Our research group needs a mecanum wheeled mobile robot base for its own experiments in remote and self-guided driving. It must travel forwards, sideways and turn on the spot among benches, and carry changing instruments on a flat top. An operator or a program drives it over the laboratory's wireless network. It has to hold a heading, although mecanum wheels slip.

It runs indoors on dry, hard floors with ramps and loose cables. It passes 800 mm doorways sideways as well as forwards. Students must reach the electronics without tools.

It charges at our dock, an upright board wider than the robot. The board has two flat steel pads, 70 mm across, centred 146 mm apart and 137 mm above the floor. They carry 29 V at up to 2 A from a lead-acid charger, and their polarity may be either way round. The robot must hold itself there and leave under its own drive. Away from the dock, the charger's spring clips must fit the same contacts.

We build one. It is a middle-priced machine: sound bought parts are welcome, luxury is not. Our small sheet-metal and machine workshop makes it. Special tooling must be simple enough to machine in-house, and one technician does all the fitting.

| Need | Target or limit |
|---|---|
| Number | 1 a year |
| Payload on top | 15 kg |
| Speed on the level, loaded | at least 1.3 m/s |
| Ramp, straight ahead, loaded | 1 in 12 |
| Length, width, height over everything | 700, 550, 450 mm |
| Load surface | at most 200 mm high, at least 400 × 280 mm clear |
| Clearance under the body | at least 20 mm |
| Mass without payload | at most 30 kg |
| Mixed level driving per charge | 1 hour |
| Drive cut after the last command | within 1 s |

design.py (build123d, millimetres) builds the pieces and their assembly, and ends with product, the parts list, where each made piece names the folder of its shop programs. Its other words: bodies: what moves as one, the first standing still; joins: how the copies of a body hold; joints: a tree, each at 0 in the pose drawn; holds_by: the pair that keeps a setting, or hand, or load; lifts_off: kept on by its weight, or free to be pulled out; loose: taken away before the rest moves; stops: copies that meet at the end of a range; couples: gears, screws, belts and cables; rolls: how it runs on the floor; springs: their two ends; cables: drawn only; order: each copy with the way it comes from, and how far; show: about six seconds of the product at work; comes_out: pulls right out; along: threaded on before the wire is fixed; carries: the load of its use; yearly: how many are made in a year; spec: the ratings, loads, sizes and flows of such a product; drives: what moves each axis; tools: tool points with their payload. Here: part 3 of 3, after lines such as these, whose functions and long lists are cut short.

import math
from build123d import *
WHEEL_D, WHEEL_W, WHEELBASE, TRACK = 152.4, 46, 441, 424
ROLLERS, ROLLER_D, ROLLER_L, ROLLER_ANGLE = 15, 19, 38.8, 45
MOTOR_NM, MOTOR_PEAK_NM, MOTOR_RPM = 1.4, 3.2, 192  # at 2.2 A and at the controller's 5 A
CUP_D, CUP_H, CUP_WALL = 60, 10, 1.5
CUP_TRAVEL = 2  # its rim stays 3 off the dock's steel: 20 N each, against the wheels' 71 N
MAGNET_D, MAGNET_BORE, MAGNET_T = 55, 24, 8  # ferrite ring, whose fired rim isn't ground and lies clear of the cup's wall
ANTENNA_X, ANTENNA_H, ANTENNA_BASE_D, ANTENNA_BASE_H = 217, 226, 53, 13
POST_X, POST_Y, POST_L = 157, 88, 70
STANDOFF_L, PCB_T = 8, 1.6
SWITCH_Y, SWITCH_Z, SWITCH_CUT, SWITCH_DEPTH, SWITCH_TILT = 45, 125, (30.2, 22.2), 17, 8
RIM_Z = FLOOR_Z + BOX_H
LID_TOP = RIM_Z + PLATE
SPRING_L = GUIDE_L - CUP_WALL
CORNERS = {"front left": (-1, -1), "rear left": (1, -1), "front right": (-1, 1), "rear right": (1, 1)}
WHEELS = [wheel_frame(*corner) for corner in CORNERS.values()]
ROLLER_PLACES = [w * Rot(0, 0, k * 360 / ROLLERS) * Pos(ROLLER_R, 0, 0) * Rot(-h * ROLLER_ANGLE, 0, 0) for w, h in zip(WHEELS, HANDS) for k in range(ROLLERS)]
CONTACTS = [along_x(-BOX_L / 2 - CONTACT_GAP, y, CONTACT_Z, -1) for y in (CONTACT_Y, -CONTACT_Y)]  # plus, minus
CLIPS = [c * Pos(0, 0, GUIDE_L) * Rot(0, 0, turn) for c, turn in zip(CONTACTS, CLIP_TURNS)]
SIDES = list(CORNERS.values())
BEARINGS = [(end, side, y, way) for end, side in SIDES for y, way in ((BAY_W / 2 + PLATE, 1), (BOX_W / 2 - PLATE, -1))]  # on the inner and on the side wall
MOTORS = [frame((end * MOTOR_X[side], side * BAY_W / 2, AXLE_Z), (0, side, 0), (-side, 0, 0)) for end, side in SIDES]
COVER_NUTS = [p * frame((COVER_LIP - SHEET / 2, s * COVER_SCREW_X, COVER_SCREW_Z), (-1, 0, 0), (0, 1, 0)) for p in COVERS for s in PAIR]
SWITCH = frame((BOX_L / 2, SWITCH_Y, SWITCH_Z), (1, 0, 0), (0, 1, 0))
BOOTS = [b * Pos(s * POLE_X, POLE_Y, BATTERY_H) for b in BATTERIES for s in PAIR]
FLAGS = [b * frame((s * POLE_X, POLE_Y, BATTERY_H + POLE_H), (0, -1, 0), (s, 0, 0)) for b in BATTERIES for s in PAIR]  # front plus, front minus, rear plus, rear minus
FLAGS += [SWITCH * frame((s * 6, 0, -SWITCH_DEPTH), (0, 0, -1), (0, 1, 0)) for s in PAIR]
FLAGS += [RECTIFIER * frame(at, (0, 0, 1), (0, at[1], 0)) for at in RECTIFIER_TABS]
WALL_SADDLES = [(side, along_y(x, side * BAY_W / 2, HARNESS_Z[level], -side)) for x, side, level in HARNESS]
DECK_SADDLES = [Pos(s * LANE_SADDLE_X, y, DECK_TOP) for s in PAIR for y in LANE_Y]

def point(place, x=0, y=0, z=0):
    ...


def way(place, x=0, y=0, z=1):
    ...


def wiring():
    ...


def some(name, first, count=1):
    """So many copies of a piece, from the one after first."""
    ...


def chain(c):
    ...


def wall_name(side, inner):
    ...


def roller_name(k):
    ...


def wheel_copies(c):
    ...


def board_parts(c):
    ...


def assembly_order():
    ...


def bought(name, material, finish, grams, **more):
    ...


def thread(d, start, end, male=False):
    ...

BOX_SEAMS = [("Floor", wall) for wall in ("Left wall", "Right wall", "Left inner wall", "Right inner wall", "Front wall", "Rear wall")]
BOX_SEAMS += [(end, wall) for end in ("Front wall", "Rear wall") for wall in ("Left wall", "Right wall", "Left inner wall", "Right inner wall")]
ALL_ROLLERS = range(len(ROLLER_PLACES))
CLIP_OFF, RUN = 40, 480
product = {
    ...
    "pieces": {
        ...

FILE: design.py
        "Encoder socket": bought("JST XH socket, 4 ways, upright", "pa66", "white plastic", 0.4),
        "Encoder plug": bought("JST XH plug, 4 ways", "pa66", "white plastic", 0.4),
        "Mini plug": bought("USB mini-B plug, moulded on its cable", "PVC", "black plastic", 4),
        "USB plug": bought("USB-A plug, moulded on its cable", "PVC", "black plastic", 7),
        "Flag receptacle": bought("insulated flag receptacle 6.3 mm, 2.5 mm2, 24 A", "brass, tinned", "blue plastic", 1.4),
        "Ring terminal": bought("insulated crimp ring terminal M8, 1.5 mm2", "copper, tinned", "tin", 1.4),
        "Cable saddle": bought("self-adhesive cable saddle for leads to 3.8 mm", "pa66", "white plastic", 0.4),
        "Ring magnet": bought(f"ferrite ring magnet {MAGNET_D} x {MAGNET_BORE} x {MAGNET_T}, magnetised along", "hard ferrite", "blackened grey ferrite", 75),
        "Red clip": bought("battery charger clip 10 A, red", "steel", "zinc steel", 16, prop=True),
        "Red clip sleeves": bought("battery charger clip 10 A, red", "PVC", "#e0280f plastic", 3, prop=True),
        "Black clip": bought("battery charger clip 10 A, black", "steel", "zinc steel", 16, prop=True),
        "Black clip sleeves": bought("battery charger clip 10 A, black", "PVC", "black plastic", 3, prop=True),
        "Deck post": bought("hexagon standoff M4 x 70, female-female, 7 across flats, brass", "brass", "brass", 23, threads=[thread(4, (0, 0, 0), (0, 0, 10)), thread(4, (0, 0, POST_L), (0, 0, POST_L - 10))]),
        "Standoff": bought("brass board spacer M3 x 8, hexagonal, tapped through", "brass", "brass", 1.4, threads=[thread(3, (0, 0, z), (0, 0, STANDOFF_L / 2)) for z in (0, STANDOFF_L)]),
        "Wheel screw": bought("pan head machine screw DIN 7985 M4 x 55, cross recess, with thread lock", "zinc steel", "zinc steel", 5.5, threads=[thread(4, (0, 0, 0), (0, 0, -55), True)]),
        "Roller screw": bought("pan head machine screw DIN 7985 M3 x 50, cross recess", "zinc steel", "zinc steel", 2.7, threads=[thread(3, (0, 0, 0), (0, 0, -50), True)]),
        "Roller shim": bought("shim ring 5 x 10 x 0.5, steel, DIN 988", "steel strip, cold rolled", "steel", 0.231),
        "Bearing dowel": bought("slotted spring sleeve DIN 7346 7 x 8, light duty", "spring steel", "blackened steel", 0.9),
        **{name: bought("serrated flange nut M5, class 8, zinc plated, DIN 6923", "steel, class 8", "zinc steel", 2.1, threads=[thread(5, (0, 0, 0), (0, 0, 5))]) for name in ("Bearing nut", "Rectifier nut")},
        **{name: {"bought": size} for name, size in {
            "Ring set screw": "ISO4026 M4x4", "Set screw": "ISO4026 M6x8", "Strap screw": "ISO7380 M4x10", "Cover screw": "ISO7380 M4x10", "Motor screw": "ISO7380 M5x12",  # these go in with thread lock
            "Post screw": "ISO7380 M4x12", "Post washer": "ISO7089 M4",  # thread lock under the floor only, for it crazes acrylic
            "Roller nut": "ISO10511 M3", "Contact lock nut": "ISO10511 M8",
            "Bearing screw": "ISO7380 M5x16", "Rectifier screw": "ISO7380 M5x20", "Contact washer": "ISO7089 M8", "Contact nut": "ISO4032 M8", "Contact thin nut": "ISO4035 M8",
            "Clinch nut": "CLINCH M4", "Standoff screw": "ISO7045 M3x8", "Sensor screw": "ISO7045 M3x6", "Board screw": "ISO7045 M3x5", "Block screw": "ISO7045 M3x14", "Block nut": "ISO10511 M3"}.items()},
    },
    "bodies": {
        "chassis": ["Floor-1"],
        **{name + " wheel": wheel_copies(c) for c, name in enumerate(CORNERS)},
        **{name + " motor": [f"Motor shaft-{c + 1}", f"Sprocket-{2 * c + 2}", f"Set screw-{2 * c + 2}"] for c, name in enumerate(CORNERS)},
        **{roller_name(k): [f"Roller-{k + 1}", f"Roller tube-{k + 1}"] for k in ALL_ROLLERS},
        "lid": ["Lid-1", *some("Lid band", 0, 2), *some("Lid lug", 0, 4), "Antenna base-1", "Antenna whip-1"],
        "plus magnet": ["Magnet cup-1", "Ring magnet-1"],
        "minus magnet": ["Magnet cup-2", "Ring magnet-2"],
        "red clip": ["Red clip-1", "Red clip sleeves-1"],
        "black clip": ["Black clip-1", "Black clip sleeves-1"],
        "rocker": ["Switch rocker-1"],
    },
    "joins": [
        *[[a + "-1", b + "-1", "weld"] for a, b in BOX_SEAMS],  # TIG, stitched
        *[[n, "Lid-1", "weld"] for n in some("Lid band", 0, 2) + some("Lid lug", 0, 4)],
        *[[n, "Floor-1", "weld"] for n in some("Battery cradle", 0, 2)],
        *[[f"Strap ledge-{c + 1}", wall_name(side, True), "weld"] for c, (_, side) in enumerate(SIDES)],
        *[[n, other, "press"] for k, (_, side, _, face) in enumerate(BEARINGS) for n in some("Bearing dowel", 2 * k, 2) for other in (f"Bearing housing-{k + 1}", wall_name(side, face > 0))],
        ["Antenna base-1", "Lid-1", "glue"],  # an adhesive pad
        *[[f"Roller-{k + 1}", f"Roller tube-{k + 1}", "overmould"] for k in ALL_ROLLERS],
        *[[f"Cable saddle-{k + 1}", n, "glue"] for k, n in enumerate(["Deck-1"] * len(DECK_SADDLES) + [wall_name(side, True) for side, _ in WALL_SADDLES])],
        *[[f"Ring magnet-{k}", f"Magnet cup-{k}", "glue"] for k in (1, 2)],
        *[[f"Strap pad-{k}", f"Battery strap-{k}", "glue"] for k in (1, 2)],
        *[[f"Side pad-{k + 1}", f"Battery {'strap' if k < 4 else 'cradle'}-{k // 2 % 2 + 1}", "glue"] for k in range(8)],
        *[[f"Clinch nut-{c}", f"Strap ledge-{c}", "press"] for c in range(1, 5)],  # the plate flows into the shank's undercut
        *[[f"Clinch nut-{k + 5}", f"Chain cover-{k // 2 + 1}", "press"] for k in range(len(COVER_NUTS))],
        *[[n, f"Motor controller-{c + 1}", "solder"] for c in range(4) for n in board_parts(c)],
        # Plugs, receptacles and fuses hold by their sprung contacts and pull off by hand
        *[[f"{name} plug-{c}", f"{name} socket-{c}", "press"] for name in ("Motor", "Encoder") for c in range(1, 5)],
        *[[f"Mini plug-{k + 1}", n, "press"] for k, n in enumerate(some("USB socket", 0, 4) + ["Heading sensor-1"])],
        *[[n, "Computer ports-1", "press"] for n in some("USB plug", 0, 5) + ["Wireless adapter-1"]],
        *[[f"Flag receptacle-{k + 1}", ("Battery-1", "Battery-2", "Switch housing-1", "Rectifier-1", "Rectifier-1")[k // 2], "press"] for k in range(len(FLAGS))],
        *[[f"Pole boot-{k + 1}", f"Battery-{k // 2 + 1}", "clamp"] for k in range(len(BOOTS))],
        ["Main fuse-1", "Fuse block-1", "press"], ["Main fuse-2", "Fuse holder-1", "press"], ["Charge fuse-1", "Fuse block-1", "press"],
        ["Computer ports-1", "Computer-1", "solder"],
        ["Switch housing-1", "Rear wall-1", "snap"], ["Grommet-1", "Rear wall-1", "snap"], ["Grommet-2", "Right inner wall-1", "snap"],
    ],
    "joints": [
        *[{"name": name + " wheel", "type": "hinge", "on": "chassis", "moves": name + " wheel", "at": list(w.position), "axis": [0, -1, 0]} for name, w in zip(CORNERS, WHEELS)],
        *[{"name": name + " motor", "type": "hinge", "on": "chassis", "moves": name + " motor", "at": list(m.position), "axis": [0, -1, 0]} for name, m in zip(CORNERS, MOTORS)],
        *[{"name": roller_name(k), "type": "hinge", "on": list(CORNERS)[k // ROLLERS] + " wheel", "moves": roller_name(k), "at": list(p.position), "axis": list(way(p))} for k, p in enumerate(ROLLER_PLACES)],
        {"name": "lid", "type": "slide", "on": "chassis", "moves": "lid", "at": [0, 0, RIM_Z], "axis": [0, 0, 1], "range": [0, 40], "lifts_off": True, "comes_out": True},  # the antenna's lead pays out through its grommet
        # At the dock the magnet pulls its cup out against the slug, and so presses this on the steel; the spring brings it back.
        *[{"name": name, "type": "slide", "on": "chassis", "moves": name, "at": list(p.position), "axis": [-1, 0, 0], "range": [0, CUP_TRAVEL], "holds_by": "load"} for name, p in zip(("plus magnet", "minus magnet"), CONTACTS)],
        # The clips are the charger's: a hand opens them and takes them anywhere
        *[{"name": name, "type": "slide", "on": "chassis", "moves": name, "at": list(p.position), "axis": [-1, 0, 0], "range": [0, CLIP_OFF + RUN], "loose": True} for name, p in zip(("red clip", "black clip"), CLIPS)],
        {"name": "main switch", "type": "hinge", "on": "chassis", "moves": "rocker", "at": list(point(SWITCH, z=1.1)), "axis": list(way(SWITCH, 0, 1, 0)), "range": [0, 2 * SWITCH_TILT], "holds_by": ["Switch rocker-1", "Switch housing-1"]},
    ],
    "stops": [{"joint": name, "at": at, "between": [f"Magnet cup-{k}", f"{other}-{k}"]} for k, name in ((1, "plus magnet"), (2, "minus magnet")) for at, other in ((0, "Contact washer"), (CUP_TRAVEL, "Contact stud"))],
    "springs": [{"copy": f"Contact spring-{k + 1}", "from": [name, list(point(CONTACTS[k], z=CUP_WALL))], "to": ["chassis", list(point(CONTACTS[k], z=CUP_WALL + SPRING_L))]} for k, name in enumerate(("plus magnet", "minus magnet"))],
    "couples": [{"follows": name + " motor", "drive": name + " wheel", "between": [f"Sprocket-{2 * c + 2}", f"Sprocket-{2 * c + 1}"], "belt": chain(c)} for c, name in enumerate(CORNERS)],
    "drives": [{"joint": name + " wheel", "by": [f"Gearbox-{c + 1}", f"Motor shaft-{c + 1}"], "rated": round(0.97 * MOTOR_NM, 2), "peak": round(0.97 * MOTOR_PEAK_NM, 2), "speed": 6 * MOTOR_RPM} for c, name in enumerate(CORNERS)],
    # It also runs sideways and spins on the spot, by turning its wheels against each other
    "rolls": {"along": [-1, 0, 0], "wheels": [[name + " wheel", *some("Roller", c * ROLLERS, ROLLERS)] for c, name in enumerate(CORNERS)]},
    "tools": [{"on": "Lid-1", "at": [0, 0, LID_TOP], "payload_kg": 15}],
    "carries": [{"on": ["Lid-1"], "newtons": 150}],
    # Rails. 24 V: two 12 V 10 Ah batteries in series (blue link), each with a 20 A fuse within 70 mm of its plus pole; main switch, battery guard, plus and minus blocks; 2.5 mm2; 9.3 A at the motors' rating.
    #   The guard (0.5 mm2 to the minus block) cuts all loads off below 22 V. Each controller measures the rail, and so tells the computer when to dock and whether it is charging.
    #   Charging, 29 V 2 A: both contacts, rectifier, 5 A fuse, batteries; 1.5 mm2. It works with the main switch off and with the clips either way round.
    #   The rectifier lets no current out: the contacts are dead, and the box, to which the left one is nutted, is neither pole of the battery.
    #   12 V, 3 A: the converter (1.5 mm2 from the blocks) feeds the computer; 0.5 mm2. 5 V: the computer's USB ports feed the heading sensor and the wireless adapter.
    # Each motor (2.2 A, 5 A peak): its own controller, fed from the blocks by 1.5 mm2 and fused at 7 A; a keyed plug, and red and black 1 mm2 down through the deck's notch.
    # Each encoder: 3.3 V and two channels, by the grey lead to its controller. Each controller and the heading sensor: a USB lead to the computer.
    # Antenna: its coaxial lead passes the grommet in the rear wall to the adapter.
    # There are no brakes and no stop button: the main switch cuts the drives, and each controller shorts its motor after 0.5 s without a command, be it the link or the computer that fails.
    "cables": wiring(),
    "order": assembly_order(),
    "show": [
        {"move": {"red clip": CLIP_OFF, "black clip": CLIP_OFF}, "seconds": 0.8},
        {"move": {"roll": -RUN, "red clip": CLIP_OFF + RUN, "black clip": CLIP_OFF + RUN}, "seconds": 2.2},
        {"move": {"roll": 0, "red clip": CLIP_OFF, "black clip": CLIP_OFF}, "seconds": 2.2},
        {"move": {"red clip": 0, "black clip": 0}, "seconds": 0.8},
    ],
    "spec": {"grams": 27000, "volts": 24, "size": [None, TRACK + WHEEL_W + 6, LID_TOP + ANTENNA_H]},
}
